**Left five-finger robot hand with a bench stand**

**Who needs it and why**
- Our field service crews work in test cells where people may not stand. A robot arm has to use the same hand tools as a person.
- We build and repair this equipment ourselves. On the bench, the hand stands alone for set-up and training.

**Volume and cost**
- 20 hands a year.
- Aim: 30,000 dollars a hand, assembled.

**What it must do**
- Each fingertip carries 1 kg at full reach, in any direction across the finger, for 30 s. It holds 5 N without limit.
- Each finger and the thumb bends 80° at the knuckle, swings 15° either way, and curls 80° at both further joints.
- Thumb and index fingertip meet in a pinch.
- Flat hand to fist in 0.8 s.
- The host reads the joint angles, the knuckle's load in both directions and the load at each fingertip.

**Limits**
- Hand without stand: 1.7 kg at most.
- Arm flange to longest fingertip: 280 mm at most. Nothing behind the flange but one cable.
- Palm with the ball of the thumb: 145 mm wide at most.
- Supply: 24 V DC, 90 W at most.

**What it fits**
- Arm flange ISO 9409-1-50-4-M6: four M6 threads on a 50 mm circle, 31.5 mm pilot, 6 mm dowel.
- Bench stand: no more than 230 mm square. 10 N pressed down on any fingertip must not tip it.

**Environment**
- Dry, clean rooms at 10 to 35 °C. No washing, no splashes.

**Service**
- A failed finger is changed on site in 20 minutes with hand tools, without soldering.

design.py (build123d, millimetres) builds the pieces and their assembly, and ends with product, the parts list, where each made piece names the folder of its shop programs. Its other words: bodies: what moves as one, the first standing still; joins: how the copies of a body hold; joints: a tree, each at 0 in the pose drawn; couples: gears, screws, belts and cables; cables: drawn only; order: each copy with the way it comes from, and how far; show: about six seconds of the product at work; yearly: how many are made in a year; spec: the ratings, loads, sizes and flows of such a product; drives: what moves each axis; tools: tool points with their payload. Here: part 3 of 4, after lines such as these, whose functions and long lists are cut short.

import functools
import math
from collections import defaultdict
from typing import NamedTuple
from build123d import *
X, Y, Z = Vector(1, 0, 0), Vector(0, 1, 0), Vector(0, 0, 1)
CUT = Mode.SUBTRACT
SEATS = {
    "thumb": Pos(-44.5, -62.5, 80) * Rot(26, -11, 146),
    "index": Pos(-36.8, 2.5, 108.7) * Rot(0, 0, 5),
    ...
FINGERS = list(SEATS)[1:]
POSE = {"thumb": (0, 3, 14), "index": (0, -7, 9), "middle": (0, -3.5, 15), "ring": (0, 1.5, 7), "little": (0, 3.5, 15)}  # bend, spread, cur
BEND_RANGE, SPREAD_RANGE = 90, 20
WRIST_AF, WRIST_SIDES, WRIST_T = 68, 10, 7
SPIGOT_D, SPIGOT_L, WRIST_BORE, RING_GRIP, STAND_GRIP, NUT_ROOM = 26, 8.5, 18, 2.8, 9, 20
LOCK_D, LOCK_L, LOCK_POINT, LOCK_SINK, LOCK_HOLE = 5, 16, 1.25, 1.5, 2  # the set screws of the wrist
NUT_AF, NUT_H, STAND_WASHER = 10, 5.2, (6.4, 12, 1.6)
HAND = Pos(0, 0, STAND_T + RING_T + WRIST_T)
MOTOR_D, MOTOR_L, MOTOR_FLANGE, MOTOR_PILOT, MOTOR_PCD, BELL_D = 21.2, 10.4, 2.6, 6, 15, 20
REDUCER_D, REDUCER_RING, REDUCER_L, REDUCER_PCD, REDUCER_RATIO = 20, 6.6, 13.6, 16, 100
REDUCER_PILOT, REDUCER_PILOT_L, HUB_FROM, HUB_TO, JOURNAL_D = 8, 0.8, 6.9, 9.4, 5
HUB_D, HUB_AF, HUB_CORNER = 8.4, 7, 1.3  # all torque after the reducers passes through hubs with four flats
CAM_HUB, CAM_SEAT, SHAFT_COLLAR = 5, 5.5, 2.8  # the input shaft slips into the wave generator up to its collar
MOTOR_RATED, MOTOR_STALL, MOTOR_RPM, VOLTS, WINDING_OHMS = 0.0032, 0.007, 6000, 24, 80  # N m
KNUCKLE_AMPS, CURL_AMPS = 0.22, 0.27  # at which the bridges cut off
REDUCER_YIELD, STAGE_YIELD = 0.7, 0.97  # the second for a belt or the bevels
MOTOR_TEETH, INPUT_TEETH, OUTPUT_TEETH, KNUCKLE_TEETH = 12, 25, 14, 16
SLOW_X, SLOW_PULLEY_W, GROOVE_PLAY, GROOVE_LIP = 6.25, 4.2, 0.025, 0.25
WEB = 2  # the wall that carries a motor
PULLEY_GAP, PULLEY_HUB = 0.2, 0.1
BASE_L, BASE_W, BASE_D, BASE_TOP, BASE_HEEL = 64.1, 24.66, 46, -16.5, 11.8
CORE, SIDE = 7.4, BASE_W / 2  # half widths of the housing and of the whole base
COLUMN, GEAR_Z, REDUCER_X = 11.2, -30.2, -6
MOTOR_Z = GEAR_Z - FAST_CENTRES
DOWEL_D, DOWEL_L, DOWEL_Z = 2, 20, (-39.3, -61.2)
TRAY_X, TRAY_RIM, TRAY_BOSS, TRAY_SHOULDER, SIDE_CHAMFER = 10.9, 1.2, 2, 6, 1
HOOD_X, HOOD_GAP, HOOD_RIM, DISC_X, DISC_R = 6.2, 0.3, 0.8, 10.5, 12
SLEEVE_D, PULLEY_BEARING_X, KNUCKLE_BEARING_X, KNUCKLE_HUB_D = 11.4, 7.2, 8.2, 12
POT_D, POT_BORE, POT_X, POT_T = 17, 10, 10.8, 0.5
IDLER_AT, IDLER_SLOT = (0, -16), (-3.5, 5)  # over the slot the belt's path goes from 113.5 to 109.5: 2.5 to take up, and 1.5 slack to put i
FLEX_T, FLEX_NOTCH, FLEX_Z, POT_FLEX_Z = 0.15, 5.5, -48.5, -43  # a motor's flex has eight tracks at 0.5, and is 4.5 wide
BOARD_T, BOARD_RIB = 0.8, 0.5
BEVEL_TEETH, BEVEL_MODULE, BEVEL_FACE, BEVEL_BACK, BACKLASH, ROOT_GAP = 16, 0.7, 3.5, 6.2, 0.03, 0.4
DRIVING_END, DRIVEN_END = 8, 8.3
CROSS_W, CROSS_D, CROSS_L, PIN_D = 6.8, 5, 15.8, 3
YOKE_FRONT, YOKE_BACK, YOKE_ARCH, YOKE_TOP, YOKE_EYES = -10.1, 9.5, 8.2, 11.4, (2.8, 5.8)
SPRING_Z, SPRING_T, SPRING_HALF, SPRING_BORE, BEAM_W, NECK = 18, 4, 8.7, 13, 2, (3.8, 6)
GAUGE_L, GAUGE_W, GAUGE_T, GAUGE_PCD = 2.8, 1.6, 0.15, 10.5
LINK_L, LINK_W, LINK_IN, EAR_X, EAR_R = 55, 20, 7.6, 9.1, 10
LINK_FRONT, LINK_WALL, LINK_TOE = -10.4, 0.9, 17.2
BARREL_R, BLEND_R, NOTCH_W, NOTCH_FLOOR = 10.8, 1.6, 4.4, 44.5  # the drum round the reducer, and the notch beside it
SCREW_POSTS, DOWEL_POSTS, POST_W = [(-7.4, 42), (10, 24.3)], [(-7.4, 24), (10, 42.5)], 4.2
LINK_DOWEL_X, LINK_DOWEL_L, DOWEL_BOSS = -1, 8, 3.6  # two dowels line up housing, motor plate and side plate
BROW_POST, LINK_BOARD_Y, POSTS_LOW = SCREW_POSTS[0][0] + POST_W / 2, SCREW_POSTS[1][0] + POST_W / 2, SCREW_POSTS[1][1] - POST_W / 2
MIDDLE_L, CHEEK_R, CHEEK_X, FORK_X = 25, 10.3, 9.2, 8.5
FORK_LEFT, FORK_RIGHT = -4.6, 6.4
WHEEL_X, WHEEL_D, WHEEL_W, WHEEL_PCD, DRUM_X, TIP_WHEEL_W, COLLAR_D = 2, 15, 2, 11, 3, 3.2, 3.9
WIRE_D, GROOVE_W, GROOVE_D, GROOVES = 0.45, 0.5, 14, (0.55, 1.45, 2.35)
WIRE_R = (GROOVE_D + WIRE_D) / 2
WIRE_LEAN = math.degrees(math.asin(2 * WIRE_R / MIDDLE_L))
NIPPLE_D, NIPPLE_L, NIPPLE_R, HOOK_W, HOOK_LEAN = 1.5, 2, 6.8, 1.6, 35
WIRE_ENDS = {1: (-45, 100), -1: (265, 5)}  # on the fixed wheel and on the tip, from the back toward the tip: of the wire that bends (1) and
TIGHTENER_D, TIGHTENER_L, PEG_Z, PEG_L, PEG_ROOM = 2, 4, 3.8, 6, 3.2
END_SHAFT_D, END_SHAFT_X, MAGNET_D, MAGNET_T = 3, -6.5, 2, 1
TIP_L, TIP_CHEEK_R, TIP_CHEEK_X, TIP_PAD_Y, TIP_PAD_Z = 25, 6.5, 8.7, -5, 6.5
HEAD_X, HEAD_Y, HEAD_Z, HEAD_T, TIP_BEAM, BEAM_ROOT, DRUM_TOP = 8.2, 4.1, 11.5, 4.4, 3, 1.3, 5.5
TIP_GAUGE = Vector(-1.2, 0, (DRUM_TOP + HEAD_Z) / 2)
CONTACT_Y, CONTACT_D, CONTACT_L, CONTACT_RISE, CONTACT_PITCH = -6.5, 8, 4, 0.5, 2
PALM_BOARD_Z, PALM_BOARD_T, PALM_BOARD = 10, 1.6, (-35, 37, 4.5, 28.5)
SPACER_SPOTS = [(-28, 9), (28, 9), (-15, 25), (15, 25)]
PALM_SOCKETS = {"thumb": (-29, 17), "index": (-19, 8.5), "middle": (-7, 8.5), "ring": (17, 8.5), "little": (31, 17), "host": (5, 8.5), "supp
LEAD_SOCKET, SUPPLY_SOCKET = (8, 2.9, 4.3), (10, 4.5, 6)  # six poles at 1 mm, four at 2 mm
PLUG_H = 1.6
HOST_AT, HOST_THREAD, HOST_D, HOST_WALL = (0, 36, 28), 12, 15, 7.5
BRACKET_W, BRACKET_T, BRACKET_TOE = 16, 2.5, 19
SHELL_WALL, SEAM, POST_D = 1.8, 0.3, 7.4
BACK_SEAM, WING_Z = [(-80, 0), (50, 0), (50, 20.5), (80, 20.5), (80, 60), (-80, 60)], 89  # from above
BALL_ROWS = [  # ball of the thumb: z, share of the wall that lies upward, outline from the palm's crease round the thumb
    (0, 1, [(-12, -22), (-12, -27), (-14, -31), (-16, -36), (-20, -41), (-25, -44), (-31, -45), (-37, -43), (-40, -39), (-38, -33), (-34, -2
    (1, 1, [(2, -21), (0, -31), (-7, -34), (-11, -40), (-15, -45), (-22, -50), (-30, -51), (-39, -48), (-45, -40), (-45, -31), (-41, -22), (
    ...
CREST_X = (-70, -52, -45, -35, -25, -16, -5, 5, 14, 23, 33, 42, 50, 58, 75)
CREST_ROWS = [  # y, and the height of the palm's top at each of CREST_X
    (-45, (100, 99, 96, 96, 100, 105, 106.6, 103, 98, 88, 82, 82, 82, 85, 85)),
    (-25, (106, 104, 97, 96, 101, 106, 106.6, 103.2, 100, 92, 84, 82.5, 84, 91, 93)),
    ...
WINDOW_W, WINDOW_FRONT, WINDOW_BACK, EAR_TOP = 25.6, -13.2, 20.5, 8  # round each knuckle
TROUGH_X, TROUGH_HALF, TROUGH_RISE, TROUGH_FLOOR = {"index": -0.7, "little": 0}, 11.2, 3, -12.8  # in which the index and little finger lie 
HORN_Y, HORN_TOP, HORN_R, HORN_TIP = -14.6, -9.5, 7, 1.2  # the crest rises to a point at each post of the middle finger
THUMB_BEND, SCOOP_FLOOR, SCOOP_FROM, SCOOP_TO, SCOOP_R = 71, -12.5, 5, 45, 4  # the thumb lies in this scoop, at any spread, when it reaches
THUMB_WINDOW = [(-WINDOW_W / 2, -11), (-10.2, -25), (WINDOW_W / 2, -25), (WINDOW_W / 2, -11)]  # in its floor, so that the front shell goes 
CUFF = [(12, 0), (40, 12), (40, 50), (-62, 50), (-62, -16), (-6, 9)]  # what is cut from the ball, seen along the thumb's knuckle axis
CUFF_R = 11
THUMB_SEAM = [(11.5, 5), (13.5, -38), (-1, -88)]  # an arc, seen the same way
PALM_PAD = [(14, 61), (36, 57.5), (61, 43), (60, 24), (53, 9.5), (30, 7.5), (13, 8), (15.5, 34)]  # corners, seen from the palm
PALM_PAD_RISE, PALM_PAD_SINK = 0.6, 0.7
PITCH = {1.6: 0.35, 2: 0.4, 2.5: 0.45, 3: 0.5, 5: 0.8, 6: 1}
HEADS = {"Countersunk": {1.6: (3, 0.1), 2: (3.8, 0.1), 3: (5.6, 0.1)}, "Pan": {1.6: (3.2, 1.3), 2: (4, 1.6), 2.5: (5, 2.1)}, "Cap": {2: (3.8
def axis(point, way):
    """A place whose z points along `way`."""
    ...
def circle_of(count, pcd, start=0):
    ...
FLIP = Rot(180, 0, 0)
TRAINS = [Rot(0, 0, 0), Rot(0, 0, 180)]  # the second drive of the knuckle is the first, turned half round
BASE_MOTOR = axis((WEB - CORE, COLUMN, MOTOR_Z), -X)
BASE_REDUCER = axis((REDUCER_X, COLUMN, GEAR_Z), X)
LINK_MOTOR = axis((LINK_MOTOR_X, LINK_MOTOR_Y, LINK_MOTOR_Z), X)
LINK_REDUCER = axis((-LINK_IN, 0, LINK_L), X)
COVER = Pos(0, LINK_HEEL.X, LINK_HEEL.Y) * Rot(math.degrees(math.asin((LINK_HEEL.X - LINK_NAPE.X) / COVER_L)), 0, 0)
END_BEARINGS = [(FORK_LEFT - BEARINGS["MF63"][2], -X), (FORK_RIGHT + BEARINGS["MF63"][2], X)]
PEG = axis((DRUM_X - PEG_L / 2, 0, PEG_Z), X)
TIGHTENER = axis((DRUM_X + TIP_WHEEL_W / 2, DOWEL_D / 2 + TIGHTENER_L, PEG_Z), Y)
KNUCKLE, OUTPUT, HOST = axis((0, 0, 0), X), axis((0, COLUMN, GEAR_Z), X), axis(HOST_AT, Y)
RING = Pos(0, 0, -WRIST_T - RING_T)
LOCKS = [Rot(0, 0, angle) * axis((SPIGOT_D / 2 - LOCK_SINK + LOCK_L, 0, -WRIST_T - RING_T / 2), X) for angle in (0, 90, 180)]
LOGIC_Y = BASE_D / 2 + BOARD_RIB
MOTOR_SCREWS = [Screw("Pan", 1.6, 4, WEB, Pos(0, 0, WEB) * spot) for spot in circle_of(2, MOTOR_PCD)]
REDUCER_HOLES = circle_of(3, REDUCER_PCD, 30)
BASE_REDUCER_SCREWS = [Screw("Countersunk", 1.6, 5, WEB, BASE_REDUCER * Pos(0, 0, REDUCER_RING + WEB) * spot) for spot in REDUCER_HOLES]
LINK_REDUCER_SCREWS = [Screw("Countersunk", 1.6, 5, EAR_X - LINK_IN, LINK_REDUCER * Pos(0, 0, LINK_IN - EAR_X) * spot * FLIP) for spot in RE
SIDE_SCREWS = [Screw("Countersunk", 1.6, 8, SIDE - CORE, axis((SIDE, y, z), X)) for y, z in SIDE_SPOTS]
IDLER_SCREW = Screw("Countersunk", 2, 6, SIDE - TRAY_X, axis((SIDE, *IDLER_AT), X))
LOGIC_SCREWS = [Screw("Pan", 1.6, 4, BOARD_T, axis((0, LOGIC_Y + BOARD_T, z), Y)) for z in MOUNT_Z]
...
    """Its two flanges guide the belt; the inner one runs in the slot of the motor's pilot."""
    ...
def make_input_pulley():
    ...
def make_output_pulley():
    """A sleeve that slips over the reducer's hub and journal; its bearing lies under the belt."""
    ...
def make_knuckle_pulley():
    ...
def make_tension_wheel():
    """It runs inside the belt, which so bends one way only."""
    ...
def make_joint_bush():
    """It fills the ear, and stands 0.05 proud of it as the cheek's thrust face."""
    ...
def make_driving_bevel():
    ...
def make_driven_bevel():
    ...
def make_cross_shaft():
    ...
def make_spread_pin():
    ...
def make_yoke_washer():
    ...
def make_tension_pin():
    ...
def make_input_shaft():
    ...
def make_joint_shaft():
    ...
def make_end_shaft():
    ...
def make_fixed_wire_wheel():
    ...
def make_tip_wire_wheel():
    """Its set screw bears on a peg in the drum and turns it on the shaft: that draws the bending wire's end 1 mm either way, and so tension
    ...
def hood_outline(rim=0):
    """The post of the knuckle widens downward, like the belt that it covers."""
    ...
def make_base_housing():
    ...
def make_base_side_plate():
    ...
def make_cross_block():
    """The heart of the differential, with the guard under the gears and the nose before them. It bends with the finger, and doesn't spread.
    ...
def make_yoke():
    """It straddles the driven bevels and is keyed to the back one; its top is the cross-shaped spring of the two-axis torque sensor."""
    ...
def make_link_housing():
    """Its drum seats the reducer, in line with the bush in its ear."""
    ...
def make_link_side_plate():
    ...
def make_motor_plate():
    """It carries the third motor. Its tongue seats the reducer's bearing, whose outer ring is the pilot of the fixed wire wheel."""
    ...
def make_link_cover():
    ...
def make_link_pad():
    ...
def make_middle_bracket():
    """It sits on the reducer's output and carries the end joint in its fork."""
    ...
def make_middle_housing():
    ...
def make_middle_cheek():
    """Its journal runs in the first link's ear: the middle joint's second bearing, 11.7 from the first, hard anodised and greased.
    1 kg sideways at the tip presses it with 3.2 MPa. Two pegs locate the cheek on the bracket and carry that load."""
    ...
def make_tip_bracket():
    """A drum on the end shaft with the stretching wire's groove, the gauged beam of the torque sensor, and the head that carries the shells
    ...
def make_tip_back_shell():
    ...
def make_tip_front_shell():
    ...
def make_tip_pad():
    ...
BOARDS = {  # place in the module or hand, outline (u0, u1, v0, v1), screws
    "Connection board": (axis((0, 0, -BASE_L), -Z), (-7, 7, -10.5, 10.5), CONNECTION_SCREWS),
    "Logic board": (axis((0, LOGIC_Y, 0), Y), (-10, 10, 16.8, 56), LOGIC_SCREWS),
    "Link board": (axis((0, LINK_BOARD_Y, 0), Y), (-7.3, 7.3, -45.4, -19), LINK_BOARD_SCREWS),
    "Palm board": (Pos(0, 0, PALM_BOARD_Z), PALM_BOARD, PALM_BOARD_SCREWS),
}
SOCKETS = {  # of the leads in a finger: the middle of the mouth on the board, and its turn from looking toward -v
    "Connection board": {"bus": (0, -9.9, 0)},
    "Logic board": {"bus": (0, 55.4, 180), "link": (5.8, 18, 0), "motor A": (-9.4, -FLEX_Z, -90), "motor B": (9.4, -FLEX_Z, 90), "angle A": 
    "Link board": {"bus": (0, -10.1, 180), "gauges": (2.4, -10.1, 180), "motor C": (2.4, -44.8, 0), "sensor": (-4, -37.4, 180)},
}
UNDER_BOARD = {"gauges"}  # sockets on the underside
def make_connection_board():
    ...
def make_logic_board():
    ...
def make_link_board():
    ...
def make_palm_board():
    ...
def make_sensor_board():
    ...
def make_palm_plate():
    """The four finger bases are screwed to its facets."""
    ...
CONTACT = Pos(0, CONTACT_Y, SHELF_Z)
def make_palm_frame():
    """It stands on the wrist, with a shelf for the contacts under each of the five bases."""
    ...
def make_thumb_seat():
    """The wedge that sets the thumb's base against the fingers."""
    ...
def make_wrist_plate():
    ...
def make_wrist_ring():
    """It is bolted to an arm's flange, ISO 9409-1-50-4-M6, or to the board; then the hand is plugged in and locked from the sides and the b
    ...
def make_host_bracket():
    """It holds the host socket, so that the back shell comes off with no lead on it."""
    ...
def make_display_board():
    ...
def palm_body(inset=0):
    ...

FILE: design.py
def below_crest(inset):
    sections = []
    for y, heights in CREST_ROWS:
        wave = [Vector(x, y, z - inset) for x, z in zip(CREST_X, heights)]
        corners = [wave[-1], Vector(CREST_X[-1], y, -10), Vector(CREST_X[0], y, -10), wave[0]]
        sections.append(Wire([Edge.make_spline(wave, parameters=list(CREST_X)), *[Edge.make_line(a, b) for a, b in zip(corners, corners[1:])]]))
    return Solid.make_loft(sections)


def ball_body(inset):
    """The ball of the thumb, with the cuff round its knuckle."""
    net = []
    for z, lift, ring in BALL_ROWS:
        ring = [Vector(x, y, z + lift * inset) for x, y in ring]
        net.append([p + (ring[(k + 1) % len(ring)] - ring[k - 1]).normalized().cross(Z) * inset for k, p in enumerate(ring)])
    with BuildPart() as ball:
        add(sculpted(net))
        with BuildSketch(Plane(SEATS["thumb"] * across(-40).location)):
            outline(*[(y, z - inset) for y, z in CUFF])
            Circle(CUFF_R - inset, mode=CUT)
        extrude(amount=80, mode=CUT)
    return ball.part


def ring_hood(inset):
    """It covers the ring finger's base, where the crest dips toward the little finger."""
    spare = SHELL_WALL + SEAM - inset
    with BuildPart() as hood:
        block(-SIDE, SIDE + spare, -BASE_D / 2 - spare, 0, GEAR_Z - 8, BASE_TOP + spare)
        fillet(hood.edges(), spare + 0.6)
    return SEATS["ring"] * hood.part


def horns():
    with BuildPart() as horn:
        with BuildSketch(Plane.XZ):
            with BuildLine():
                Polyline((HORN_R, BASE_TOP), (0, BASE_TOP), (0, HORN_TOP), (HORN_TIP, HORN_TOP))
                TangentArc((HORN_TIP, HORN_TOP), (HORN_R, BASE_TOP), tangent=(0.3, -1))
            make_face()
        revolve(axis=Axis.Z)
    return [SEATS["middle"] * Pos(side * (SIDE - HORN_TIP), HORN_Y) * horn.part for side in (-1, 1)]


def trough(finger, inset):
    with BuildPart() as room:
        with BuildSketch(facing(WINDOW_FRONT + 2.5)):
            with Locations((TROUGH_X[finger], TROUGH_FLOOR + TROUGH_RISE)):
                Ellipse(TROUGH_HALF + inset, TROUGH_RISE + inset)
                Rectangle(2 * (TROUGH_HALF + inset), 30, align=(Align.CENTER, Align.MIN))
        extrude(amount=40)
    return SEATS[finger] * room.part


def thumb_scoop(inset):
    fan = math.radians(SPREAD_RANGE)
    with BuildPart() as room:
        for z in (SCOOP_FROM - inset, SCOOP_TO):
            half = (LINK_W / 2 + 2 * SEAM + inset) / math.cos(fan) + z * math.tan(fan)
            with BuildSketch(Plane.XY.offset(z)):
                oblong(-half, half, SCOOP_FLOOR - inset, LINK_W, SCOOP_R + inset)
        loft(ruled=True)
    return SEATS["thumb"] * Rot(THUMB_BEND, 0, 0) * room.part


@functools.cache
def hand_body(inset=0):
    palm = (palm_body(inset) & below_crest(inset)) + ([] if inset else horns())
    return palm - trough("index", inset) - trough("little", inset) + (ball_body(inset) - thumb_scoop(inset)) + ring_hood(inset)

def palm_pad_room():
    with BuildSketch(facing(-15)) as pad:
        outline(*PALM_PAD)
        for corners, r in (((0, 6), 4), ((2, 4), 9), ((1, 3, 5, 7), 50)):
            fillet([pad.vertices().sort_by_distance(PALM_PAD[k])[0] for k in corners], r)
    return Solid.extrude(pad.sketch.face(), Y * -30).split(Plane((0, -18, 44), z_dir=(0, -1, 0.28)))


@functools.cache
def whole_shell():
    """All three shells as one, before the seams are cut."""
    with BuildPart() as posts:
        for screw in (*FRONT_SCREWS, HEEL_SCREW, *BACK_SCREWS, *BALL_SCREWS):
            boss(screw.at, POST_D, -screw.grip, 28 if screw in BACK_SCREWS else 14 if screw in BALL_SCREWS else 4.5)
    with BuildPart() as shell:
        add(hand_body())
        add(hand_body(SHELL_WALL) - posts.part, mode=CUT)
        for finger, seat in SEATS.items():
            spare = [2 * (finger in FINGERS[1:]), 2 * (finger in FINGERS[:-1])]
            with BuildSketch(Plane(seat * Pos(0, 0, BASE_TOP - 1))):
                oblong(-WINDOW_W / 2 - spare[0], WINDOW_W / 2 + spare[1], WINDOW_FRONT, WINDOW_BACK, 2)
                if finger == "thumb":
                    outline(*THUMB_WINDOW)
            extrude(amount=45, mode=CUT)
            with BuildSketch(Plane(seat * across(0).location)):  # and for the feet of its posts
                add(hood_outline(HOOD_RIM + SEAM))
                oblong(-BASE_D / 2, 0, -BASE_L, BASE_TOP + SEAM / 2)
                oblong(-BASE_D / 2, 0, BASE_TOP - 0.5, 0, mode=Mode.INTERSECT)
            extrude(amount=SIDE + SEAM, both=True, mode=CUT)
        for finger in (FINGERS[0], FINGERS[-1]):  # the ears leave room to spread
            block(-LINK_W, LINK_W, WINDOW_FRONT, WINDOW_BACK, EAR_TOP, 45, CUT, SEATS[finger])
            block(-LINK_W, LINK_W, EAR_R, WINDOW_BACK, EAR_TOP - 2.4, EAR_TOP, CUT, SEATS[finger])
        bore(Pos(), WRIST_AF + 4.5, -5, 1.2)
        add(palm_pad_room() - palm_body(PALM_PAD_SINK), mode=CUT)
        bore(HOST, BRACKET_W + 2, -5, 5)
        block(-BRACKET_W / 2 - 1, BRACKET_W / 2 + 2, BRACKET_TOE, HOST_AT[1] - HOST_WALL + BRACKET_T + SEAM, 0, PALM_BOARD_Z, CUT)
        clear_for([*FRONT_SCREWS, HEEL_SCREW], recess=8)
        clear_for(BACK_SCREWS + BALL_SCREWS, recess=30)
    return shell.part


def behind_back_seam(spare):
    with BuildPart() as room:
        with BuildSketch(Plane.XY.offset(-10)):
            outline(*[(x + spare, y - spare) for x, y in BACK_SEAM])
        extrude(amount=150)
        block(-80, -40, -9 - spare, 10, WING_Z - spare, 140)
        block(0, 80, 13 - spare, 50, WING_Z - spare, 140)
    return room.part


def beyond_thumb_seam(spare):
    with BuildPart() as room:
        with BuildSketch(Plane(SEATS["thumb"] * Pos(0, -spare) * across(-30).location)):
            with BuildLine():
                ThreePointArc(*THUMB_SEAM)
                Polyline(THUMB_SEAM[-1], (60, -110), (60, 40), THUMB_SEAM[0])
            make_face()
        extrude(amount=90)
        block(SIDE - 0.1 - spare, 80, -80, 60, -130, 40, at=SEATS["thumb"])
        block(5 - spare, 80, -80, 60, -130, -40 + spare, at=SEATS["thumb"])
        block(-90, 90, spare, 90, -50, 190, CUT)
        block(-90, 90, -31 + spare, 90, WING_Z + spare, 190, CUT)
    return room.part


@functools.cache
def make_front_shell():
    with BuildPart() as shell:
        add(whole_shell())
        add(behind_back_seam(SEAM / 2), mode=CUT)
        add(beyond_thumb_seam(SEAM), mode=CUT)
    return shell.part


@functools.cache
def make_back_shell():
    with BuildPart() as shell:
        add(whole_shell())
        add(behind_back_seam(-SEAM / 2), mode=Mode.INTERSECT)
    return shell.part


@functools.cache
def make_thumb_shell():
    with BuildPart() as shell:
        add(whole_shell())
        add(beyond_thumb_seam(-SEAM), mode=Mode.INTERSECT)
    return shell.part


@functools.cache
def make_palm_pad():
    with BuildPart() as pad:
        add(palm_pad_room())
        add(palm_body(-PALM_PAD_RISE), mode=Mode.INTERSECT)
        add(palm_body(PALM_PAD_SINK), mode=CUT)
    return pad.part


# ================================================================ Putting it together
PLACES, BODIES = defaultdict(list), defaultdict(list, palm=[])
JOINS, JOINTS, COUPLES, DRIVES, TOOLS, CABLES = [], [], [], [], [], []


class Body(NamedTuple):
    """What moves as one, and the frame in which its pieces are placed."""

    name: str
    frame: Location

    def point(self, *xyz):
        return [round(c, 3) for c in (self.frame * Pos(*xyz)).position]

    def way(self, way):
        return [round(c, 6) for c in (self.frame * Pos(way)).position - self.frame.position]

    def copy(self, piece, at=Pos(), **joins):
        PLACES[piece].append(self.frame * at)
        name = f"{piece}-{len(PLACES[piece])}"
        BODIES[self.name].append(name)
        JOINS.extend([name, other, how] for how, other in joins.items())
        return name

    def put(self, steps, piece, at=Pos(), way=None, **joins):
        name = self.copy(piece, at, **joins)
        self.step(steps, [name], way)
        return name

    def step(self, steps, names, way=None, travel=70):
        if isinstance(way, list):
            steps.append({"put": names, "path": [self.way(move) for move in way]})
        else:
            steps.append({"put": names, **({"from": self.way(way), "travel": travel} if way else {})})

    def group(self, steps, name, own_steps, way, travel=70):
        steps.append({"group": name, "steps": own_steps})
        self.step(steps, ["@" + name], way, travel)

    def screw(self, steps, screws, at=Pos()):
        ways = defaultdict(list)
        for screw in screws:
            ways[tuple(round(c, 6) for c in (at * screw.at).z_axis.direction)].append(self.copy(screw.piece, at * screw.at))
        for way, names in ways.items():
            self.step(steps, names, Vector(way), 40)

    def hinge(self, joint, body, at, frame=None, **more):
        JOINTS.append({"name": joint, "type": "hinge", "on": self.name, "moves": body, "at": self.point(at.position), "axis": self.way(at.z_axis.direction), **more})
        return Body(body, frame or self.frame)

    def bearing(self, steps, size, at, way, seat, shaft):
        """The outer ring is bonded in `seat`; without one it is a slip fit."""
        rings = [self.copy(f"Bearing {size} outer ring", at, **({"glue": seat} if seat else {})), Body(shaft.name, self.frame).copy(f"Bearing {size} inner ring", at)]
        self.step(steps, rings, way)
        return rings[1]


def cable(d, finish, *route):
    """route: (body, point, direction) from end to end."""
    CABLES.append({"d": d, "finish": finish, "through": [[body.name, body.point(point), body.way(Vector(way).normalized())] for body, point, way in route]})


def plugged(body, board, socket, way, height=0.5):
    """A lead's end in a socket: it leaves (1) or arrives (-1)."""
    u, v, turn = SOCKETS[board][socket]
    mouth = BOARDS[board][0] * Pos(u, v, -height if socket in UNDER_BOARD else BOARD_T + height) * Rot(0, 0, turn)
    return body, mouth.position, mouth.y_axis.direction * -way


FLEX, WIRES, ROPE = "#b4651e plastic", "black rubber", "blackened steel"


def drive_train(name, carrier, motor, reducer):
    """The bodies of a reducer's input and of the motor's rotor that drives it by the fast belt."""
    return carrier.hinge(f"{name} input", f"{name} input", axis(reducer.position, X)), carrier.hinge(f"{name} rotor", f"{name} rotor", axis(motor.position, X))


def fit_reducer(steps, carrier, output, fast, at, way, joint):
    unit = [carrier.copy("Circular spline", at), fast.copy("Wave generator", at), output.copy("Flexspline", at)]
    carrier.step(steps, unit, way)
    COUPLES.append({"follows": fast.name, "drive": joint, "ratio": -REDUCER_RATIO, "between": unit[1:], "unit": True})
    return unit[2]


def fit_motor(steps, carrier, rotor, at):
    unit = [carrier.copy("Motor stator", at), rotor.copy("Motor rotor", at)]
    carrier.step(steps, unit, -at.z_axis.direction)
    carrier.screw(steps, MOTOR_SCREWS, at)
    return unit


def fit_fast_stage(steps, carrier, fast, rotor, motor, motor_shaft, input_shaft, collar):
    """Pulley and bearing are pressed onto the input shaft aside, against its collar; it then slips into the reducer, which so takes no force.
    The belt is hung between the small pulley's flanges and goes on with it; then the motor is slid taut."""
    way, small, pressed, pair = motor.z_axis.direction, motor * Pos(0, 0, WEB + PULLEY_GAP), [], []
    large = Vector(small.position.X, *collar[1:])
    shaft = fast.put(pressed, input_shaft, axis(collar, way))
    wheel = fast.put(pressed, "Input pulley", axis(large, way), way, press=shaft)
    JOINS.append([carrier.bearing(pressed, "F682", axis(large + way * INPUT_PULLEY_L, way), way, None, fast), shaft, "press"])
    carrier.group(steps, f"{fast.name} shaft", pressed, way)
    pinion = rotor.put(pair, "Motor pulley", small, glue=motor_shaft)
    belt = carrier.put(pair, "Fast belt", Location(Plane(large + way * 0.05, x_dir=(large - small.position).cross(way), z_dir=way)), [small.position - large, way * 10])
    carrier.group(steps, f"{fast.name} belt", pair, way)
    COUPLES.append({"follows": rotor.name, "drive": fast.name, "between": [pinion, wheel], "belt": belt})


def differential(steps, finger, cross, link, spread):
    idle = cross.hinge(f"{finger} idle bevel", f"{finger} idle bevel", axis((0, 0, 0), Y), cross.frame * Rot(0, -spread, 0))
    yoke = link.put(steps, "Yoke")
    for spot in circle_of(4, GAUGE_PCD):  # under the beams, where nothing comes near them
        link.put(steps, "Strain gauge", Pos(0, 0, SPRING_Z) * spot * FLIP, [-Z, spot.position * 4], glue=yoke)
    driven = link.put(steps, "Driven bevel", axis((0, 0, 0), Y), [Y * -2.5, Z * -25], glue=yoke)
    idler = idle.put(steps, "Driven bevel", axis((0, 0, 0), -Y), -Z)
    heart = []
    block_copy = cross.put(heart, "Cross block")
    cross.put(heart, "Cross shaft", KNUCKLE, X, glue=block_copy)  # it slips in, and the spread pin lines it up before the compound sets
    cross.group(steps, f"{finger} cross", heart, -Z)
    link.put(steps, "Spread pin", axis((0, YOKE_FRONT, 0), Y), Y)
    link.put(steps, "Yoke washer", axis((0, YOKE_FRONT, 0), -Y), -Y)
    link.screw(steps, [YOKE_SCREW])
    sides = []
    for train, letter in zip(TRAINS, "AB"):
        name, out = f"{finger} bevel {letter}", axis((0, 0, 0), X)
        body = cross.hinge(name, name, train * out, cross.frame * train * out * Rot(0, 0, 180 / BEVEL_TEETH - spread))
        gear = body.put(steps, "Driving bevel", Pos(), Z)
        sides.append((body, gear, body.put(steps, "Knuckle pulley", Pos(0, 0, BEVEL_BACK), Z, press=gear)))
        COUPLES.append({"follows": name, "drive": f"{finger} spread", "ratio": -1, "between": [gear, driven]})
    COUPLES.append({"follows": idle.name, "drive": sides[0][0].name, "ratio": 1, "between": [idler, sides[0][1]]})
    return sides


def end_joint(middle, tip):
    """The middle bracket with the tip's bracket, wheel and angle sensor in its fork."""
    steps, drum, end = [], [], Pos(0, 0, MIDDLE_L)
    bracket = middle.put(steps, "Middle bracket")
    rings = [middle.bearing(steps, "MF63", end * axis((x, 0, 0), -way), way, bracket, tip) for x, way in END_BEARINGS]
    beam = tip.put(drum, "Tip bracket")
    for way in (Y, -Y):  # along the beam
        tip.put(drum, "Strain gauge", axis(TIP_GAUGE + way * TIP_BEAM / 2, way) * Rot(0, 0, 90), way, glue=beam)
    tip.put(drum, "Wheel peg", PEG, X, press=beam)
    tip.put(drum, "Tip wire wheel", TIP_WHEEL, X)
    middle.group(steps, f"{tip.name} drum", drum, Z)
    shaft = tip.put(steps, "End shaft", axis((END_SHAFT_X, 0, 0), X), X, press=beam)  # until the punch stops on the fork
    JOINS.extend([ring, shaft, "press"] for ring in rings)
    tip.put(steps, "Angle magnet", axis((END_SHAFT_X, 0, 0), X), -X, glue=shaft)
    middle.put(steps, "Sensor board", end * axis((-FORK_X, 0, 0), X), -X, glue=bracket)
    return steps, bracket


def coupling_wires(steps, link, middle, tip):
    """Two crossed ropes, bought with a nipple swaged on each end, are hooked into the wheels while the tightener is out."""
    for pull, (first, last) in WIRE_ENDS.items():
        fixed, driven = Pos(WHEEL_X + GROOVES[pull > 0], 0, 0) * KNUCKLE, Pos(DRUM_X + pull * GROOVES[0], 0, 0) * KNUCKLE
        leaves = 90 - pull * (90 - WIRE_LEAN)
        wraps = [(link, Pos(0, 0, LINK_L) * fixed, pull, (first, 0, 30) if pull > 0 else (first, 240)), (middle, fixed, pull, (leaves,)),
                 (middle, Pos(0, 0, MIDDLE_L) * driven, -pull, (leaves + 180,)), (tip, driven, -pull, (120 if pull > 0 else -30, last))]
        spots = [(body, wheel * Rot(0, 0, angle) * Pos(WIRE_R, 0), sense) for body, wheel, sense, angles in wraps for angle in angles]
        cable(WIRE_D, ROPE, *[(body, spot.position, spot.y_axis.direction * sense) for body, spot, sense in spots])
        for body, wheel, angle in ((link, FIXED_WHEEL, first), (tip, TIP_WHEEL * Pos(0, 0, min(0, pull) * NIPPLE_L), last)):
            at = wheel * Rot(0, 0, angle) * Pos(NIPPLE_R, pull * (HOOK_W - NIPPLE_D) / 2) * Rot(0, 0, -pull * HOOK_LEAN)
            body.put(steps, "Wire nipple", at, [at.x_axis.direction * 2.5, Y * 40])
    tip.put(steps, "Wire tightener", TIGHTENER, Y)


def finger_body(steps, finger, link, middle, tip):
    fast, rotor = drive_train(f"{finger} C", link, LINK_MOTOR, LINK_REDUCER)
    pressed = []
    housing = link.put(pressed, "Link housing")
    link.put(pressed, "Joint bush", LINK_REDUCER * Pos(0, 0, -BUSH_L), -X, press=housing)  # down to an anvil in the drum
    link.step(pressed, [link.copy("Link dowel", axis((LINK_DOWEL_X, y, z), X), press=housing) for y, z in DOWEL_POSTS], X)
    link.group(steps, f"{finger} link housing", pressed, -X)
    link.screw(steps, ROOT_SCREWS[-1])
    hub = fit_reducer(steps, link, Body(middle.name, middle.frame * Pos(0, 0, -LINK_L)), fast, LINK_REDUCER, X, f"{finger} curl")
    link.screw(steps, LINK_REDUCER_SCREWS)
    fork, bracket = end_joint(middle, tip)
    link.group(steps, f"{finger} end joint", fork, X)
    JOINS.append([bracket, hub, "glue"])  # nothing is pressed onto a flexspline
    drive = []
    link.put(drive, "Motor plate")
    motor = fit_motor(drive, link, rotor, LINK_MOTOR)
    wheel = link.put(drive, "Fixed wire wheel", FIXED_WHEEL, -X)
    link.bearing(drive, "MR85", WHEEL_BEARING, -X, wheel, middle)
    link.screw(drive, WHEEL_SCREWS, FIXED_WHEEL)
    link.group(steps, f"{finger} third motor", drive, X)
    link.screw(steps, MOTOR_PLATE_SCREWS)
    coupling_wires(steps, link, middle, tip)
    COUPLES.append({"follows": f"{finger} end", "drive": f"{finger} curl", "ratio": 1, "cable": True})
    fit_fast_stage(steps, link, fast, rotor, LINK_MOTOR, motor[1], "Joint shaft", (CAM_HUB - LINK_IN, 0, LINK_L))
    link.put(steps, "Link side plate", Pos(), X)
    link.screw(steps, [*ROOT_SCREWS[1], BROW_SCREW])
    link.put(steps, "Link board", BOARDS["Link board"][0], Y)
    link.screw(steps, LINK_BOARD_SCREWS)
    link.put(steps, "Link cover", COVER, Y)
    link.screw(steps, COVER_SCREWS, COVER)
    link.put(steps, "Link pad", Pos(0, LINK_FRONT, 0), -Y, glue=housing)
    middle.put(steps, "Middle housing", Pos(), Z)
    middle.put(steps, "Middle cheek", Pos(), -X)
    middle.screw(steps, MIDDLE_SCREWS)
    tip.put(steps, "Tip back shell", Pos(), Z)
    front = tip.put(steps, "Tip front shell", Pos(), Z)
    tip.screw(steps, TIP_SCREWS[1] + TIP_SCREWS[-1])
    pad = tip.put(steps, "Tip pad", Pos(), -Y, glue=front)
    TOOLS.append({"on": pad, "at": tip.point(0, -7, TIP_L), "payload_kg": 1})
    DRIVES.append({"joint": f"{finger} curl", "by": motor, **rating(1, 1, CURL_AMPS)})


def rating(motors, stages, amps, last_ratio=1):
    """At the joint, after the losses of the reducer and of so many belt or bevel stages; the peak is at the current limit."""
    ratio = REDUCER_RATIO * INPUT_TEETH / MOTOR_TEETH * last_ratio
    gain = motors * ratio * REDUCER_YIELD * STAGE_YIELD**stages
    return {"rated": round(MOTOR_RATED * gain, 2), "peak": round(MOTOR_STALL * amps * WINDING_OHMS / VOLTS * gain, 2), "speed": round(MOTOR_RPM * 6 / ratio), "brake": False}


def base_train(steps, name, side):
    """One of the knuckle's two drives, from its motor to the reducer's output pulley."""
    output = side.hinge(f"{name} output", f"{name} output", BASE_REDUCER)
    fast, rotor = drive_train(name, side, BASE_MOTOR, BASE_REDUCER)
    hub = fit_reducer(steps, side, output, fast, BASE_REDUCER, -X, output.name)
    side.screw(steps, BASE_REDUCER_SCREWS)
    motor = fit_motor(steps, side, rotor, BASE_MOTOR)
    fit_fast_stage(steps, side, fast, rotor, BASE_MOTOR, motor[1], "Input shaft", (REDUCER_X - REDUCER_PILOT_L, COLUMN, GEAR_Z))
    pulley = output.put(steps, "Output pulley", OUTPUT, X, glue=hub)
    return {"side": side, "motor": motor, "output": (output, pulley)}


def fit_slow_belt(steps, finger, name, train, knuckle):
    """It goes on with 1.5 mm of slack, while the side is open."""
    (bevel, _, pulley), (output, output_pulley) = knuckle, train["output"]
    train["belt"] = train["side"].put(steps, "Slow belt", axis((SLOW_X, 0, 0), X), X)
    for joint in (bevel.name, f"{finger} bend")[::1 if name.endswith("A") else -1]:  # the pulley turns with the cross and on it
        COUPLES.append({"follows": output.name, "drive": joint, "between": [output_pulley, pulley], "belt": train["belt"]})


def close_side(steps, name, train, knuckle):
    """The side plate over one drive's slow belt also bears the other drive's input shaft. It is a slip fit in or on all three bearings, which stay behind when it is unscrewed.
    Its tension wheel goes in backed off, and is set from outside."""
    side, (bevel, _, pulley), (output, output_pulley), own, tensioner = train["side"], knuckle, train["output"], [], []
    bevel.put(steps, "Potentiometer wiper", Pos(0, 0, OUTPUT_END), Z, glue=pulley)
    plate = side.put(own, "Base side plate")
    side.put(own, "Potentiometer track", axis((POT_X, 0, 0), X), -X, glue=plate)
    for size, at, body, nest in (("MR106", KNUCKLE * Pos(0, 0, KNUCKLE_BEARING_X), bevel, pulley), ("MR84", OUTPUT * Pos(0, 0, PULLEY_BEARING_X), output, output_pulley)):
        Body(body.name, side.frame).bearing(steps, size, at, X, nest, side)
    at = axis((0, *IDLER_AT), X)
    idler = side.hinge(f"{name} tensioner", f"{name} tensioner", at * Pos(0, 0, IDLER_X))
    wheel = idler.put(tensioner, "Tension wheel", at * Pos(0, 0, IDLER_X))
    ring = idler.bearing(tensioner, "MR84", at * Pos(0, 0, PULLEY_BEARING_X), X, wheel, side)
    side.put(tensioner, "Tension pin", at * Pos(0, 0, TRAY_X - TENSION_PIN_L), X, press=ring)
    side.group(own, idler.name, tensioner, -X)
    side.screw(own, [IDLER_SCREW])
    COUPLES.append({"follows": idler.name, "drive": output.name, "between": [wheel, output_pulley], "belt": train["belt"]})
    side.group(steps, f"{name} side", own, X)
    side.screw(steps, SIDE_SCREWS)


def finger_cables(base, link, middle, tip):
    floor, tail, foil = TRAY_X - FLEX_T, MOTOR_Z - MOTOR_D / 2, (TIP_BEAM + FLEX_T) / 2 + GAUGE_T
    for s, motor, angle in ((1, "motor B", "angle A"), (-1, "motor A", "angle B")):  # these flexes lie along the side plate's floor under tape, which peels off for service
        starts = {motor: [(base, (s * (CORE - WEB - 1.3), -s * COLUMN, tail), -Z), (base, (s * (CORE - WEB), -s * COLUMN, tail - 0.9), X * s), (base, (s * CORE, -s * COLUMN, tail + 0.6), (s, 0, 0.9))],
                  angle: [(base, (s * (POT_X - FLEX_T / 2), -s * 6.5, -5.4), (0, -s, -0.9))]}
        runs = {motor: [(-7, -57.4, 1, 0.4), (4, -53.5, 1, 0.4)] if s > 0 else [(14.5, -57.4, 1, 1), (18, -51.5, 0.6, 1)],
                angle: [(-9.5, -9, -0.6, -1), (-12.2, -17, 0, -1), (-3, -29, 1, -1), (12, -38.5, 1, -0.6)] if s > 0 else [(9.5, -9, 0.6, -1), (15, -23, 0.4, -1), (18.5, -38, 0.3, -1)]}
        for socket, z in ((motor, FLEX_Z), (angle, POT_FLEX_Z)):
            cable(FLEX_T, FLEX, *starts[socket], *[(base, (s * floor, y, height), (0, *way)) for y, height, *way in runs[socket]],
                  (base, (s * floor, LOGIC_Y, z), Y), plugged(base, "Logic board", socket, -1))
    cable(FLEX_T, FLEX, plugged(base, "Connection board", "bus", 1), (base, (0, 20.8, -62), (0, 1, 0.8)), plugged(base, "Logic board", "bus", -1))
    # Slack: 20 mm in two bends behind the knuckle, 16 in a loop under the link's cover, 13 in a loop in the middle housing
    cable(1.2, WIRES, plugged(base, "Logic board", "link", 1, 0.9), (base, (5.2, 21, -13.4), -Y), (base, (1, 15.5, -13.2), -X), (base, (-5.2, 15, -9.4), Z), (base, (0, 15, -5.6), X), (base, (5.6, 15, -1.8), Z),
          (link, (0.5, 15, 1.8), -X), (link, (-2.4, 14.6, 5.4), (0.3, -0.1, 1)), plugged(link, "Link board", "bus", -1, 0.9))
    cable(FLEX_T, FLEX, (link, (1.8, 7.2, 42), Z), (link, (2.2, 10.5, 46.8), Y), plugged(link, "Link board", "motor C", -1))
    tabs = [Pos(0, 0, SPRING_Z - GAUGE_T - FLEX_T / 2) * spot for spot in circle_of(4, GAUGE_PCD + GAUGE_L / 2, 90)]  # this flex rings the neck, and is soldered to each gauge
    cable(FLEX_T, FLEX, *[(link, tab.position, tab.y_axis.direction) for tab in tabs], (link, (4, 7.5, SPRING_Z - 1), (-0.3, 1, -0.3)), (link, (2.6, LINK_BOARD_Y - 2, 13), -Z),
          (link, (2.4, LINK_BOARD_Y - 2, 9.8), -Z), (link, (2.4, LINK_BOARD_Y - 1.2, 8.8), Y), plugged(link, "Link board", "gauges", -1))
    cable(FLEX_T, FLEX, plugged(link, "Link board", "sensor", 1), (link, (-5.2, 14.5, 29), -Z), (link, (-3.5, 14.7, 27), X), (link, (-1.7, 14.5, 29), Z), (link, (-1.7, 13.7, 44.5), (0, -0.1, 1)),
          (link, (-2, 11.4, 48.4), (-0.2, -0.5, 1)), (link, (-3, BARREL_R, 51), (-0.2, 0, 1)), (link, (-4, BARREL_R + 0.3, LINK_L), (-0.2, 0, 1)), (middle, (-5.2, 9.6, 6.4), (-0.2, -0.4, 1)), (middle, (-6.4, 8.2, 13), Z),
          (middle, (-7.3, 7.9, 22.5), Z), (middle, (-7.4, 5, MIDDLE_L), -Y))
    cable(FLEX_T, FLEX, (middle, (-7.1, 5, MIDDLE_L - 0.8), Y), (middle, (-6.4, 8.2, MIDDLE_L - 2), (0.6, 0, -1)), (middle, (-5.4, 8.3, 16), -Z), (middle, (-3.7, 8.3, 14.3), X), (middle, (-2, 8.3, 16), Z),
          (tip, (-2, 7.5, 2.6), (0.2, -0.35, 1)), (tip, (-0.2, 4.5, 6.8), (0.3, -1, 0.6)), (tip, TIP_GAUGE + Y * foil, -X), (tip, (FORK_LEFT, foil, TIP_GAUGE.Z), -X),
          (tip, (FORK_LEFT - 1.2, 0, TIP_GAUGE.Z), -Y), (tip, (FORK_LEFT, -foil, TIP_GAUGE.Z), X), (tip, TIP_GAUGE - Y * foil, X))


def finger_module(finger):
    """The steps that build one module aside."""
    bend, spread, curl = POSE[finger]
    base = Body("palm", HAND * SEATS[finger])
    # Each module has its full spread at every bend. The logic keeps the fingers off each other, their neighbours' posts and the palm, which the thumb meets at 70 degrees
    cross = base.hinge(f"{finger} bend", f"{finger} cross", axis((0, 0, 0), X), base.frame * Rot(bend, 0, 0), range=[-bend, BEND_RANGE - bend])
    link = cross.hinge(f"{finger} spread", f"{finger} first link", axis((0, 0, 0), Y), cross.frame * Rot(0, spread, 0), range=[-SPREAD_RANGE - spread, SPREAD_RANGE - spread])
    middle = link.hinge(f"{finger} curl", f"{finger} middle link", axis((0, 0, LINK_L), X), link.frame * Pos(0, 0, LINK_L) * Rot(curl, 0, 0), range=[-curl, BEND_RANGE - curl])
    tip = middle.hinge(f"{finger} end", f"{finger} tip", axis((0, 0, MIDDLE_L), X), middle.frame * Pos(0, 0, MIDDLE_L) * Rot(curl, 0, 0), range=[-curl, BEND_RANGE - curl])
    steps, upper = [], []
    knuckles = differential(upper, finger, cross, link, spread)
    finger_body(upper, finger, link, middle, tip)
    housing = base.put(steps, "Base housing")
    base.step(steps, [base.copy("Dowel", axis((-DOWEL_L / 2, 0, z), X), press=housing) for z in DOWEL_Z], X)
    trains = [base_train(steps, f"{finger} {letter}", Body("palm", base.frame * train)) for train, letter in zip(TRAINS, "AB")]
    fit_slow_belt(steps, finger, f"{finger} A", trains[0], knuckles[0])
    base.group(steps, f"{finger} body", upper, -X)
    fit_slow_belt(steps, finger, f"{finger} B", trains[1], knuckles[1])
    for letter, train, knuckle in zip("AB", trains, knuckles):
        close_side(steps, f"{finger} {letter}", train, knuckle)
    for train, joint, other in zip(trains, ("bend", "spread"), ("spread", "bend")):
        DRIVES.append({"joint": f"{finger} {joint}", "by": train["motor"], "with": f"{finger} {other}", **rating(2, 3, KNUCKLE_AMPS, KNUCKLE_TEETH / OUTPUT_TEETH)})
    base.put(steps, "Logic board", BOARDS["Logic board"][0], Y)
    base.screw(steps, LOGIC_SCREWS)
    board = base.put(steps, "Connection board", BOARDS["Connection board"][0], -Z)
    base.put(steps, "Spring pins", axis((0, CONTACT_Y, -BASE_L - BOARD_T), -Z), -Z, solder=board)
    base.screw(steps, CONNECTION_SCREWS)
    finger_cables(base, link, middle, tip)
    return steps


def palm_cables(palm):
    ways = {
        "host": [((1, 13.5, 27), (1, -1.3, -0.6))],
        "supply": [((10.5, 17.3, 28), X)],
        "thumb": [((-27.5, -21, 8), (-0.2, 1, -0.4)), ((-32, -6, 8), (-0.5, 1, 0.2)), ((-38, 2.5, 15), (-0.2, 0.6, 1)), ((-34.8, 11.2, 25), (0.7, 1, 0))],
        "index": [((-36, -1, 30), (0, 1, -0.7)), ((-27, 8, 25), (1, 0.2, -0.2))],
        "middle": [((-10, -2.6, 43), -Z), ((-9.3, 3, 33), (0.1, 0.8, -1))],
        "ring": [((16.2, -3.9, 38), -Z), ((16.3, 3, 28), (0, 1, -0.9))],
        "little": [((42.3, -0.6, 15.6), Y), ((41.3, 6.8, 20), (-0.3, 0.8, 1)), ((36.8, 13.2, 24.4), (-1, 0.8, 0))],
    }
    for finger, (x, y) in PALM_SOCKETS.items():
        if finger not in SEATS:
            route = [(Vector(HOST_AT) + (-2 if finger == "host" else 2, -10, 0), -Y), *ways[finger]]
        else:
            pads = SEATS[finger] * CONTACT * Pos(0, 0, -CONTACT_L)
            route = [(pads.position, -pads.z_axis.direction), *ways[finger]]
        d, socket = (2.7, SUPPLY_SOCKET) if finger == "supply" else (2.1, LEAD_SOCKET)
        cable(d, WIRES, *[(palm, point, way) for point, way in route], (palm, (x, y, PALM_BOARD_Z + PALM_BOARD_T + socket[2] + PLUG_H), -Z))
    cable(5, WIRES, (palm, Vector(HOST_AT) + Y * 28, Y), (palm, (8, 97, 0), (0.35, 0.4, -1)), (palm, (30, 135, 2.5 - HAND.position.Z), (0.6, 1, 0)))

def whole_hand():
    palm, steps = Body("palm", HAND), []
    frame = palm.put(steps, "Palm frame")
    for seat in SEATS.values():
        palm.put(steps, "Contact block", seat * CONTACT, seat.z_axis.direction, glue=frame)
    palm.put(steps, "Wrist plate", Pos(), -Z)
    palm.screw(steps, FRAME_SCREWS)
    host = []
    palm.put(host, "Host bracket")
    socket = palm.put(host, "Host socket", HOST, Y)
    palm.put(host, "Host nut", HOST * Pos(0, 0, -HOST_WALL) * FLIP, -Y)
    palm.group(steps, "host socket", host, Z)
    palm.screw(steps, BRACKET_SCREWS)
    palm.step(steps, [palm.copy("Spacer", Pos(spot)) for spot in SPACER_SPOTS], Z)
    board = palm.put(steps, "Palm board", BOARDS["Palm board"][0], [Z * 2, X * 120])
    palm.screw(steps, PALM_BOARD_SCREWS)
    for lead, spot in PALM_SOCKETS.items():
        at, (plug, holder) = Pos(*spot, PALM_BOARD_Z + PALM_BOARD_T), ("Supply plug", "Supply socket") if lead == "supply" else ("Lead plug", "Board socket")
        palm.put(steps, plug, at, Z, press=palm.put(steps, holder, at, Z, solder=board))  # the plug has a latch
    palm.put(steps, "Palm plate", Pos(), -Y)
    palm.screw(steps, PLATE_SCREWS)
    for finger in FINGERS:
        palm.group(steps, f"{finger} module", finger_module(finger), [Z * 2, SEATS[finger].y_axis.direction * 90])
        palm.screw(steps, MOUNT_SCREWS, SEATS[finger])
    thumb = finger_module("thumb")
    palm.put(thumb, "Thumb seat", Pos(), -SEATS["thumb"].y_axis.direction)
    palm.screw(thumb, THUMB_SCREWS, SEATS["thumb"])
    palm.group(steps, "thumb module", thumb, [Z * 2, Vector(-1, -2, 1) * 40])
    palm.screw(steps, SEAT_SCREWS)
    palm.put(steps, "Back shell", Pos(), [Vector(-0.2, 1, 0) * 120])
    palm.screw(steps, BACK_SCREWS)
    front = palm.put(steps, "Front shell", Pos(), [Y * -14, SEATS["thumb"].x_axis.direction * -150])
    palm.screw(steps, [*FRONT_SCREWS, HEEL_SCREW])
    palm.put(steps, "Thumb shell", Pos(), SEATS["thumb"].y_axis.direction)
    palm.screw(steps, BALL_SCREWS)
    palm.put(steps, "Palm pad", Pos(), -Y, glue=front)
    palm.put(steps, "Host plug", HOST, Y, press=socket)  # it has a push-pull latch
    palm_cables(palm)
    stand = []
    palm.put(stand, "Display board", HAND.inverse())
    palm.put(stand, "Wrist ring", RING, Z)
    palm.screw(stand, FLANGE_SCREWS, RING)
    for piece, depth in (("Board washer", STAND_GRIP), ("Board nut", STAND_GRIP + STAND_WASHER[2])):
        palm.step(stand, [palm.copy(piece, RING * screw.at * Pos(0, 0, -RING_GRIP - depth) * FLIP) for screw in FLANGE_SCREWS], -Z)
    palm.group(steps, "stand", stand, -Z)
    for lock in LOCKS:
        palm.put(steps, "Wrist lock", lock, lock.z_axis.direction)
    return steps


ORDER = whole_hand()

if __name__ == "__main__":
    assembly = Compound(children=[
        PLACES["Palm frame"][0] * make_palm_frame(),  # Palm frame-1
        *[place * make_contact_block() for place in PLACES["Contact block"]],  # Contact block
        PLACES["Wrist plate"][0] * make_wrist_plate(),  # Wrist plate-1
        PLACES["Wrist ring"][0] * make_wrist_ring(),  # Wrist ring-1
        *[place * make_spacer() for place in PLACES["Spacer"]],  # Spacer
        PLACES["Palm board"][0] * make_palm_board(),  # Palm board-1
        *[place * make_board_socket(*LEAD_SOCKET) for place in PLACES["Board socket"]],  # Board socket
        *[place * make_lead_plug(*LEAD_SOCKET) for place in PLACES["Lead plug"]],  # Lead plug
        PLACES["Supply socket"][0] * make_board_socket(*SUPPLY_SOCKET),  # Supply socket-1
        PLACES["Supply plug"][0] * make_lead_plug(*SUPPLY_SOCKET),  # Supply plug-1
        PLACES["Palm plate"][0] * make_palm_plate(),  # Palm plate-1
        *[place * make_yoke() for place in PLACES["Yoke"]],  # Yoke
        *[place * make_strain_gauge() for place in PLACES["Strain gauge"]],  # Strain gauge
        *[place * make_driven_bevel() for place in PLACES["Driven bevel"]],  # Driven bevel
        *[place * make_cross_block() for place in PLACES["Cross block"]],  # Cross block
        *[place * make_cross_shaft() for place in PLACES["Cross shaft"]],  # Cross shaft
        *[place * make_spread_pin() for place in PLACES["Spread pin"]],  # Spread pin
        *[place * make_yoke_washer() for place in PLACES["Yoke washer"]],  # Yoke washer
        *[place * make_driving_bevel() for place in PLACES["Driving bevel"]],  # Driving bevel
        *[place * make_knuckle_pulley() for place in PLACES["Knuckle pulley"]],  # Knuckle pulley
        *[place * make_link_housing() for place in PLACES["Link housing"]],  # Link housing
        *[place * make_joint_bush() for place in PLACES["Joint bush"]],  # Joint bush
        *[place * make_dowel(LINK_DOWEL_L) for place in PLACES["Link dowel"]],  # Link dowel
        *[place * make_circular_spline() for place in PLACES["Circular spline"]],  # Circular spline
        *[place * make_wave_generator() for place in PLACES["Wave generator"]],  # Wave generator
        *[place * make_flexspline() for place in PLACES["Flexspline"]],  # Flexspline
        *[place * make_middle_bracket() for place in PLACES["Middle bracket"]],  # Middle bracket
        *[place * make_tip_bracket() for place in PLACES["Tip bracket"]],  # Tip bracket
        *[place * make_dowel(PEG_L) for place in PLACES["Wheel peg"]],  # Wheel peg
        *[place * make_tip_wire_wheel() for place in PLACES["Tip wire wheel"]],  # Tip wire wheel
        *[place * make_wire_nipple() for place in PLACES["Wire nipple"]],  # Wire nipple
        *[place * make_end_shaft() for place in PLACES["End shaft"]],  # End shaft
        *[place * make_angle_magnet() for place in PLACES["Angle magnet"]],  # Angle magnet
        *[place * make_sensor_board() for place in PLACES["Sensor board"]],  # Sensor board
        *[place * make_motor_plate() for place in PLACES["Motor plate"]],  # Motor plate
        *[place * make_motor_stator() for place in PLACES["Motor stator"]],  # Motor stator
        *[place * make_motor_rotor() for place in PLACES["Motor rotor"]],  # Motor rotor
        *[place * make_fixed_wire_wheel() for place in PLACES["Fixed wire wheel"]],  # Fixed wire wheel
        *[place * make_set_screw(TIGHTENER_D, TIGHTENER_L, 1.5) for place in PLACES["Wire tightener"]],  # Wire tightener
        *[place * make_joint_shaft() for place in PLACES["Joint shaft"]],  # Joint shaft
        *[place * make_motor_pulley() for place in PLACES["Motor pulley"]],  # Motor pulley
        *[place * make_input_pulley() for place in PLACES["Input pulley"]],  # Input pulley
        *[place * make_fast_belt() for place in PLACES["Fast belt"]],  # Fast belt
        *[place * make_link_side_plate() for place in PLACES["Link side plate"]],  # Link side plate
        *[place * make_link_board() for place in PLACES["Link board"]],  # Link board
        *[place * make_link_cover() for place in PLACES["Link cover"]],  # Link cover
        *[place * make_link_pad() for place in PLACES["Link pad"]],  # Link pad
        *[place * make_middle_housing() for place in PLACES["Middle housing"]],  # Middle housing
        *[place * make_middle_cheek() for place in PLACES["Middle cheek"]],  # Middle cheek
        *[place * make_tip_back_shell() for place in PLACES["Tip back shell"]],  # Tip back shell
        *[place * make_tip_front_shell() for place in PLACES["Tip front shell"]],  # Tip front shell
        *[place * make_tip_pad() for place in PLACES["Tip pad"]],  # Tip pad
        *[place * make_base_housing() for place in PLACES["Base housing"]],  # Base housing
        *[place * make_dowel(DOWEL_L) for place in PLACES["Dowel"]],  # Dowel
        *[place * make_input_shaft() for place in PLACES["Input shaft"]],  # Input shaft
        *[place * make_output_pulley() for place in PLACES["Output pulley"]],  # Output pulley
        *[place * make_slow_belt() for place in PLACES["Slow belt"]],  # Slow belt
        *[place * make_base_side_plate() for place in PLACES["Base side plate"]],  # Base side plate
        *[place * make_tension_pin() for place in PLACES["Tension pin"]],  # Tension pin
        *[place * make_tension_wheel() for place in PLACES["Tension wheel"]],  # Tension wheel
        *[place * make_potentiometer_track() for place in PLACES["Potentiometer track"]],  # Potentiometer track
        *[place * make_potentiometer_wiper() for place in PLACES["Potentiometer wiper"]],  # Potentiometer wiper
        *[place * make_logic_board() for place in PLACES["Logic board"]],  # Logic board
        *[place * make_connection_board() for place in PLACES["Connection board"]],  # Connection board
        *[place * make_spring_pins() for place in PLACES["Spring pins"]],  # Spring pins
        PLACES["Thumb seat"][0] * make_thumb_seat(),  # Thumb seat-1
        PLACES["Back shell"][0] * make_back_shell(),  # Back shell-1
        PLACES["Host bracket"][0] * make_host_bracket(),  # Host bracket-1
        PLACES["Host socket"][0] * make_host_socket(),  # Host socket-1
        PLACES["Host nut"][0] * make_nut(HOST_THREAD, 14, 2.5),  # Host nut-1
        PLACES["Front shell"][0] * make_front_shell(),  # Front shell-1
        PLACES["Thumb shell"][0] * make_thumb_shell(),  # Thumb shell-1
        PLACES["Palm pad"][0] * make_palm_pad(),  # Palm pad-1
        PLACES["Host plug"][0] * make_host_plug(),  # Host plug-1
        PLACES["Display board"][0] * make_display_board(),  # Display board-1
        *[place * make_tube(*STAND_WASHER) for place in PLACES["Board washer"]],  # Board washer
        *[place * make_nut(6, NUT_AF, NUT_H) for place in PLACES["Board nut"]],  # Board nut
        *[place * make_set_screw(LOCK_D, LOCK_L, LOCK_POINT) for place in PLACES["Wrist lock"]],  # Wrist lock
        *[place * make_inner_ring("F682") for place in PLACES["Bearing F682 inner ring"]],  # Bearing F682 inner ring
        *[place * make_outer_ring("F682") for place in PLACES["Bearing F682 outer ring"]],  # Bearing F682 outer ring
        *[place * make_inner_ring("MF63") for place in PLACES["Bearing MF63 inner ring"]],  # Bearing MF63 inner ring
        *[place * make_outer_ring("MF63") for place in PLACES["Bearing MF63 outer ring"]],  # Bearing MF63 outer ring
        *[place * make_inner_ring("MR84") for place in PLACES["Bearing MR84 inner ring"]],  # Bearing MR84 inner ring
        *[place * make_outer_ring("MR84") for place in PLACES["Bearing MR84 outer ring"]],  # Bearing MR84 outer ring
        *[place * make_inner_ring("MR85") for place in PLACES["Bearing MR85 inner ring"]],  # Bearing MR85 inner ring
        *[place * make_outer_ring("MR85") for place in PLACES["Bearing MR85 outer ring"]],  # Bearing MR85 outer ring
        *[place * make_inner_ring("MR106") for place in PLACES["Bearing MR106 inner ring"]],  # Bearing MR106 inner ring
        *[place * make_outer_ring("MR106") for place in PLACES["Bearing MR106 outer ring"]],  # Bearing MR106 outer ring
        *[place * make_screw("Cap", 2, 6) for place in PLACES["Cap screw M2x6"]],  # Cap screw M2x6
        *[place * make_screw("Cap", 3, 10) for place in PLACES["Cap screw M3x10"]],  # Cap screw M3x10
        *[place * make_screw("Cap", 6, 20) for place in PLACES["Cap screw M6x20"]],  # Cap screw M6x20
        *[place * make_screw("Countersunk", 1.6, 3) for place in PLACES["Countersunk screw M1.6x3"]],  # Countersunk screw M1.6x3
        *[place * make_screw("Countersunk", 1.6, 4) for place in PLACES["Countersunk screw M1.6x4"]],  # Countersunk screw M1.6x4
        *[place * make_screw("Countersunk", 1.6, 5) for place in PLACES["Countersunk screw M1.6x5"]],  # Countersunk screw M1.6x5
        *[place * make_screw("Countersunk", 1.6, 6) for place in PLACES["Countersunk screw M1.6x6"]],  # Countersunk screw M1.6x6
        *[place * make_screw("Countersunk", 1.6, 8) for place in PLACES["Countersunk screw M1.6x8"]],  # Countersunk screw M1.6x8
        *[place * make_screw("Countersunk", 2, 6) for place in PLACES["Countersunk screw M2x6"]],  # Countersunk screw M2x6
        *[place * make_screw("Countersunk", 2, 8) for place in PLACES["Countersunk screw M2x8"]],  # Countersunk screw M2x8
        *[place * make_screw("Countersunk", 3, 10) for place in PLACES["Countersunk screw M3x10"]],  # Countersunk screw M3x10
        *[place * make_screw("Pan", 1.6, 3) for place in PLACES["Pan screw M1.6x3"]],  # Pan screw M1.6x3
        *[place * make_screw("Pan", 1.6, 4) for place in PLACES["Pan screw M1.6x4"]],  # Pan screw M1.6x4
        *[place * make_screw("Pan", 2.5, 6) for place in PLACES["Pan screw M2.5x6"]],  # Pan screw M2.5x6
        *[place * make_screw("Pan", 2, 12) for place in PLACES["Pan screw M2x12"]],  # Pan screw M2x12
        *[place * make_screw("Pan", 2, 5) for place in PLACES["Pan screw M2x5"]],  # Pan screw M2x5
        *[place * make_screw("Pan", 2, 8) for place in PLACES["Pan screw M2x8"]],  # Pan screw M2x8
    ])

HARD_ALU, ALU, STAINLESS = "aluminium 7075-T6", "aluminium 6061-T6", "stainless steel 303"
MADE = {  # (material, finish): pieces
    (HARD_ALU, "anodised aluminium"): ["Base housing", "Base side plate", "Cross block", "Yoke", "Link housing", "Link side plate", "Motor plate", "Link cover", "Middle bracket", "Middle housing",
                                       "Middle cheek", "Tip bracket", "Tip back shell", "Tip front shell", "Fixed wire wheel", "Tip wire wheel", "Palm plate"],
    (HARD_ALU, "aluminium"): ["Motor pulley", "Input pulley", "Output pulley", "Knuckle pulley", "Tension wheel"],
    (ALU, "anodised aluminium"): ["Palm frame", "Thumb seat", "Wrist plate", "Host bracket"],
    (ALU, "red anodised aluminium"): ["Wrist ring"],
    (STAINLESS, "stainless steel"): ["Spread pin", "Tension pin", "Input shaft", "Joint shaft", "End shaft"],
    ("phosphor bronze", "bronze"): ["Cross shaft", "Joint bush"],
    ("brass C360", "brass"): ["Yoke washer"],
    ("PA12", "#a2a6aa paint"): ["Front shell", "Back shell", "Thumb shell"],
    ("rubber NBR", "#34373c rubber"): ["Link pad", "Tip pad", "Palm pad"],
    ("FR4", "black plastic"): [*BOARDS, "Sensor board"],
    ("plywood", "beech"): ["Display board"],
}


def thread(male, d, at, start, end, pitch=None):
    return {"male": male, "d": d, "pitch": pitch or PITCH[d], "from": list((at * Pos(0, 0, start)).position), "to": list((at * Pos(0, 0, end)).position)}


def bought_screw(piece):
    head, _, size = piece.split()
    d, length = map(float, size[1:].split("x"))
    if head != "Countersunk":
        return {"bought": f"{'ISO7045' if head == 'Pan' else 'ISO4762'} {size}", "finish": "blackened steel"}
    return {"bought": f"countersunk screw DIN 965 {size}, cross recess", "material": "stainless steel 304", "finish": "blackened steel",
            "threads": [thread(True, d, Pos(), (d - HEADS[head][d][0]) / 2 - 0.1, -length)]}


MOTOR = {"bought": "flat brushless motor 21.2 x 10.4, 24 V 3 W, 3.2 mNm, with Hall sensors", "material": "steel", "finish": "steel"}
REDUCER = {"bought": f"strain wave reducer size 5, 100:1, 20 x 13.6, hollow input with a flat, square output hub {HUB_AF} h7 across", "material": "steel", "finish": "stainless steel"}
POTENTIOMETER = {"bought": "thin ring potentiometer 10 kohm, 17 across, with flex", "material": "FR4", "grams": 0.25}
HOST_SOCKET = {"bought": "round panel socket M12 x 1, 6 poles, 60 V 6 A, with nut", "material": "brass", "finish": "nickel"}
BOUGHT = {
    "Motor stator": {**MOTOR, "grams": 9, "threads": [thread(False, 1.6, spot, 0, -MOTOR_FLANGE) for spot in circle_of(2, MOTOR_PCD)]},
    "Motor rotor": {**MOTOR, "grams": 6},
    "Circular spline": {**REDUCER, "grams": 9.5, "threads": [thread(False, 1.6, spot, 0, REDUCER_RING) for spot in REDUCER_HOLES]},
    "Wave generator": {**REDUCER, "grams": 3},
    "Flexspline": {**REDUCER, "grams": 2.5},
    **{piece: {"bought": f"straight mitre gear, module {BEVEL_MODULE}, {BEVEL_TEETH} teeth, generated, case-hardened and lapped, bore {PIN_D} H7, flatted hub {end - BEVEL_BACK:.1f} long, {HUB_AF} h7 across",
               "material": "case-hardening steel 16MnCr5", "finish": "steel"} for piece, end in (("Driving bevel", DRIVING_END), ("Driven bevel", DRIVEN_END))},
    "Fast belt": {"bought": "toothed belt 1.5 pitch, 48 teeth, 2 wide, glass cord", "material": "TPU", "finish": "black rubber", "grams": 0.1},
    "Slow belt": {"bought": "toothed belt 111-3GT, 3 pitch, 37 teeth, 4 wide, glass cord", "material": "rubber CR", "finish": "black rubber"},
    "Wire nipple": {"bought": "barrel nipple 1.5 x 2, swaged on the end of a wire rope 7 x 7, 0.45 across", "material": "brass", "finish": "brass", "grams": 0.03},
    "Wire tightener": {"bought": "ISO4026 M2x4"},
    "Wheel peg": {"bought": "ISO2338 2x6"},
    "Wrist lock": {"bought": "set screw ISO 4027 M5 x 16, hexagon socket, cone point", "material": "stainless steel 304", "finish": "blackened steel",
                   "threads": [thread(True, LOCK_D, Pos(), 0, (LOCK_D - LOCK_POINT) / 2 - LOCK_L)]},
    "Board washer": {"bought": "ISO7089 M6"},
    "Board nut": {"bought": "ISO4032 M6"},
    "Potentiometer track": {**POTENTIOMETER, "finish": "black plastic"},
    "Potentiometer wiper": {**POTENTIOMETER, "finish": "stainless steel"},
    "Strain gauge": {"bought": "foil strain gauge, 1 kohm 0.3%, compensated for aluminium", "material": "PET", "finish": "#c8862c plastic"},
    "Angle magnet": {"bought": "MAGNET 2x1"},  # magnetised across its diameter
    "Dowel": {"bought": "ISO2338 2x20"},
    "Link dowel": {"bought": "ISO2338 2x8"},
    "Spring pins": {"bought": "spring pin connector 2 x 3, 2 mm pitch, 2 A a pin", "material": "brass", "finish": "gold", "grams": 0.25},
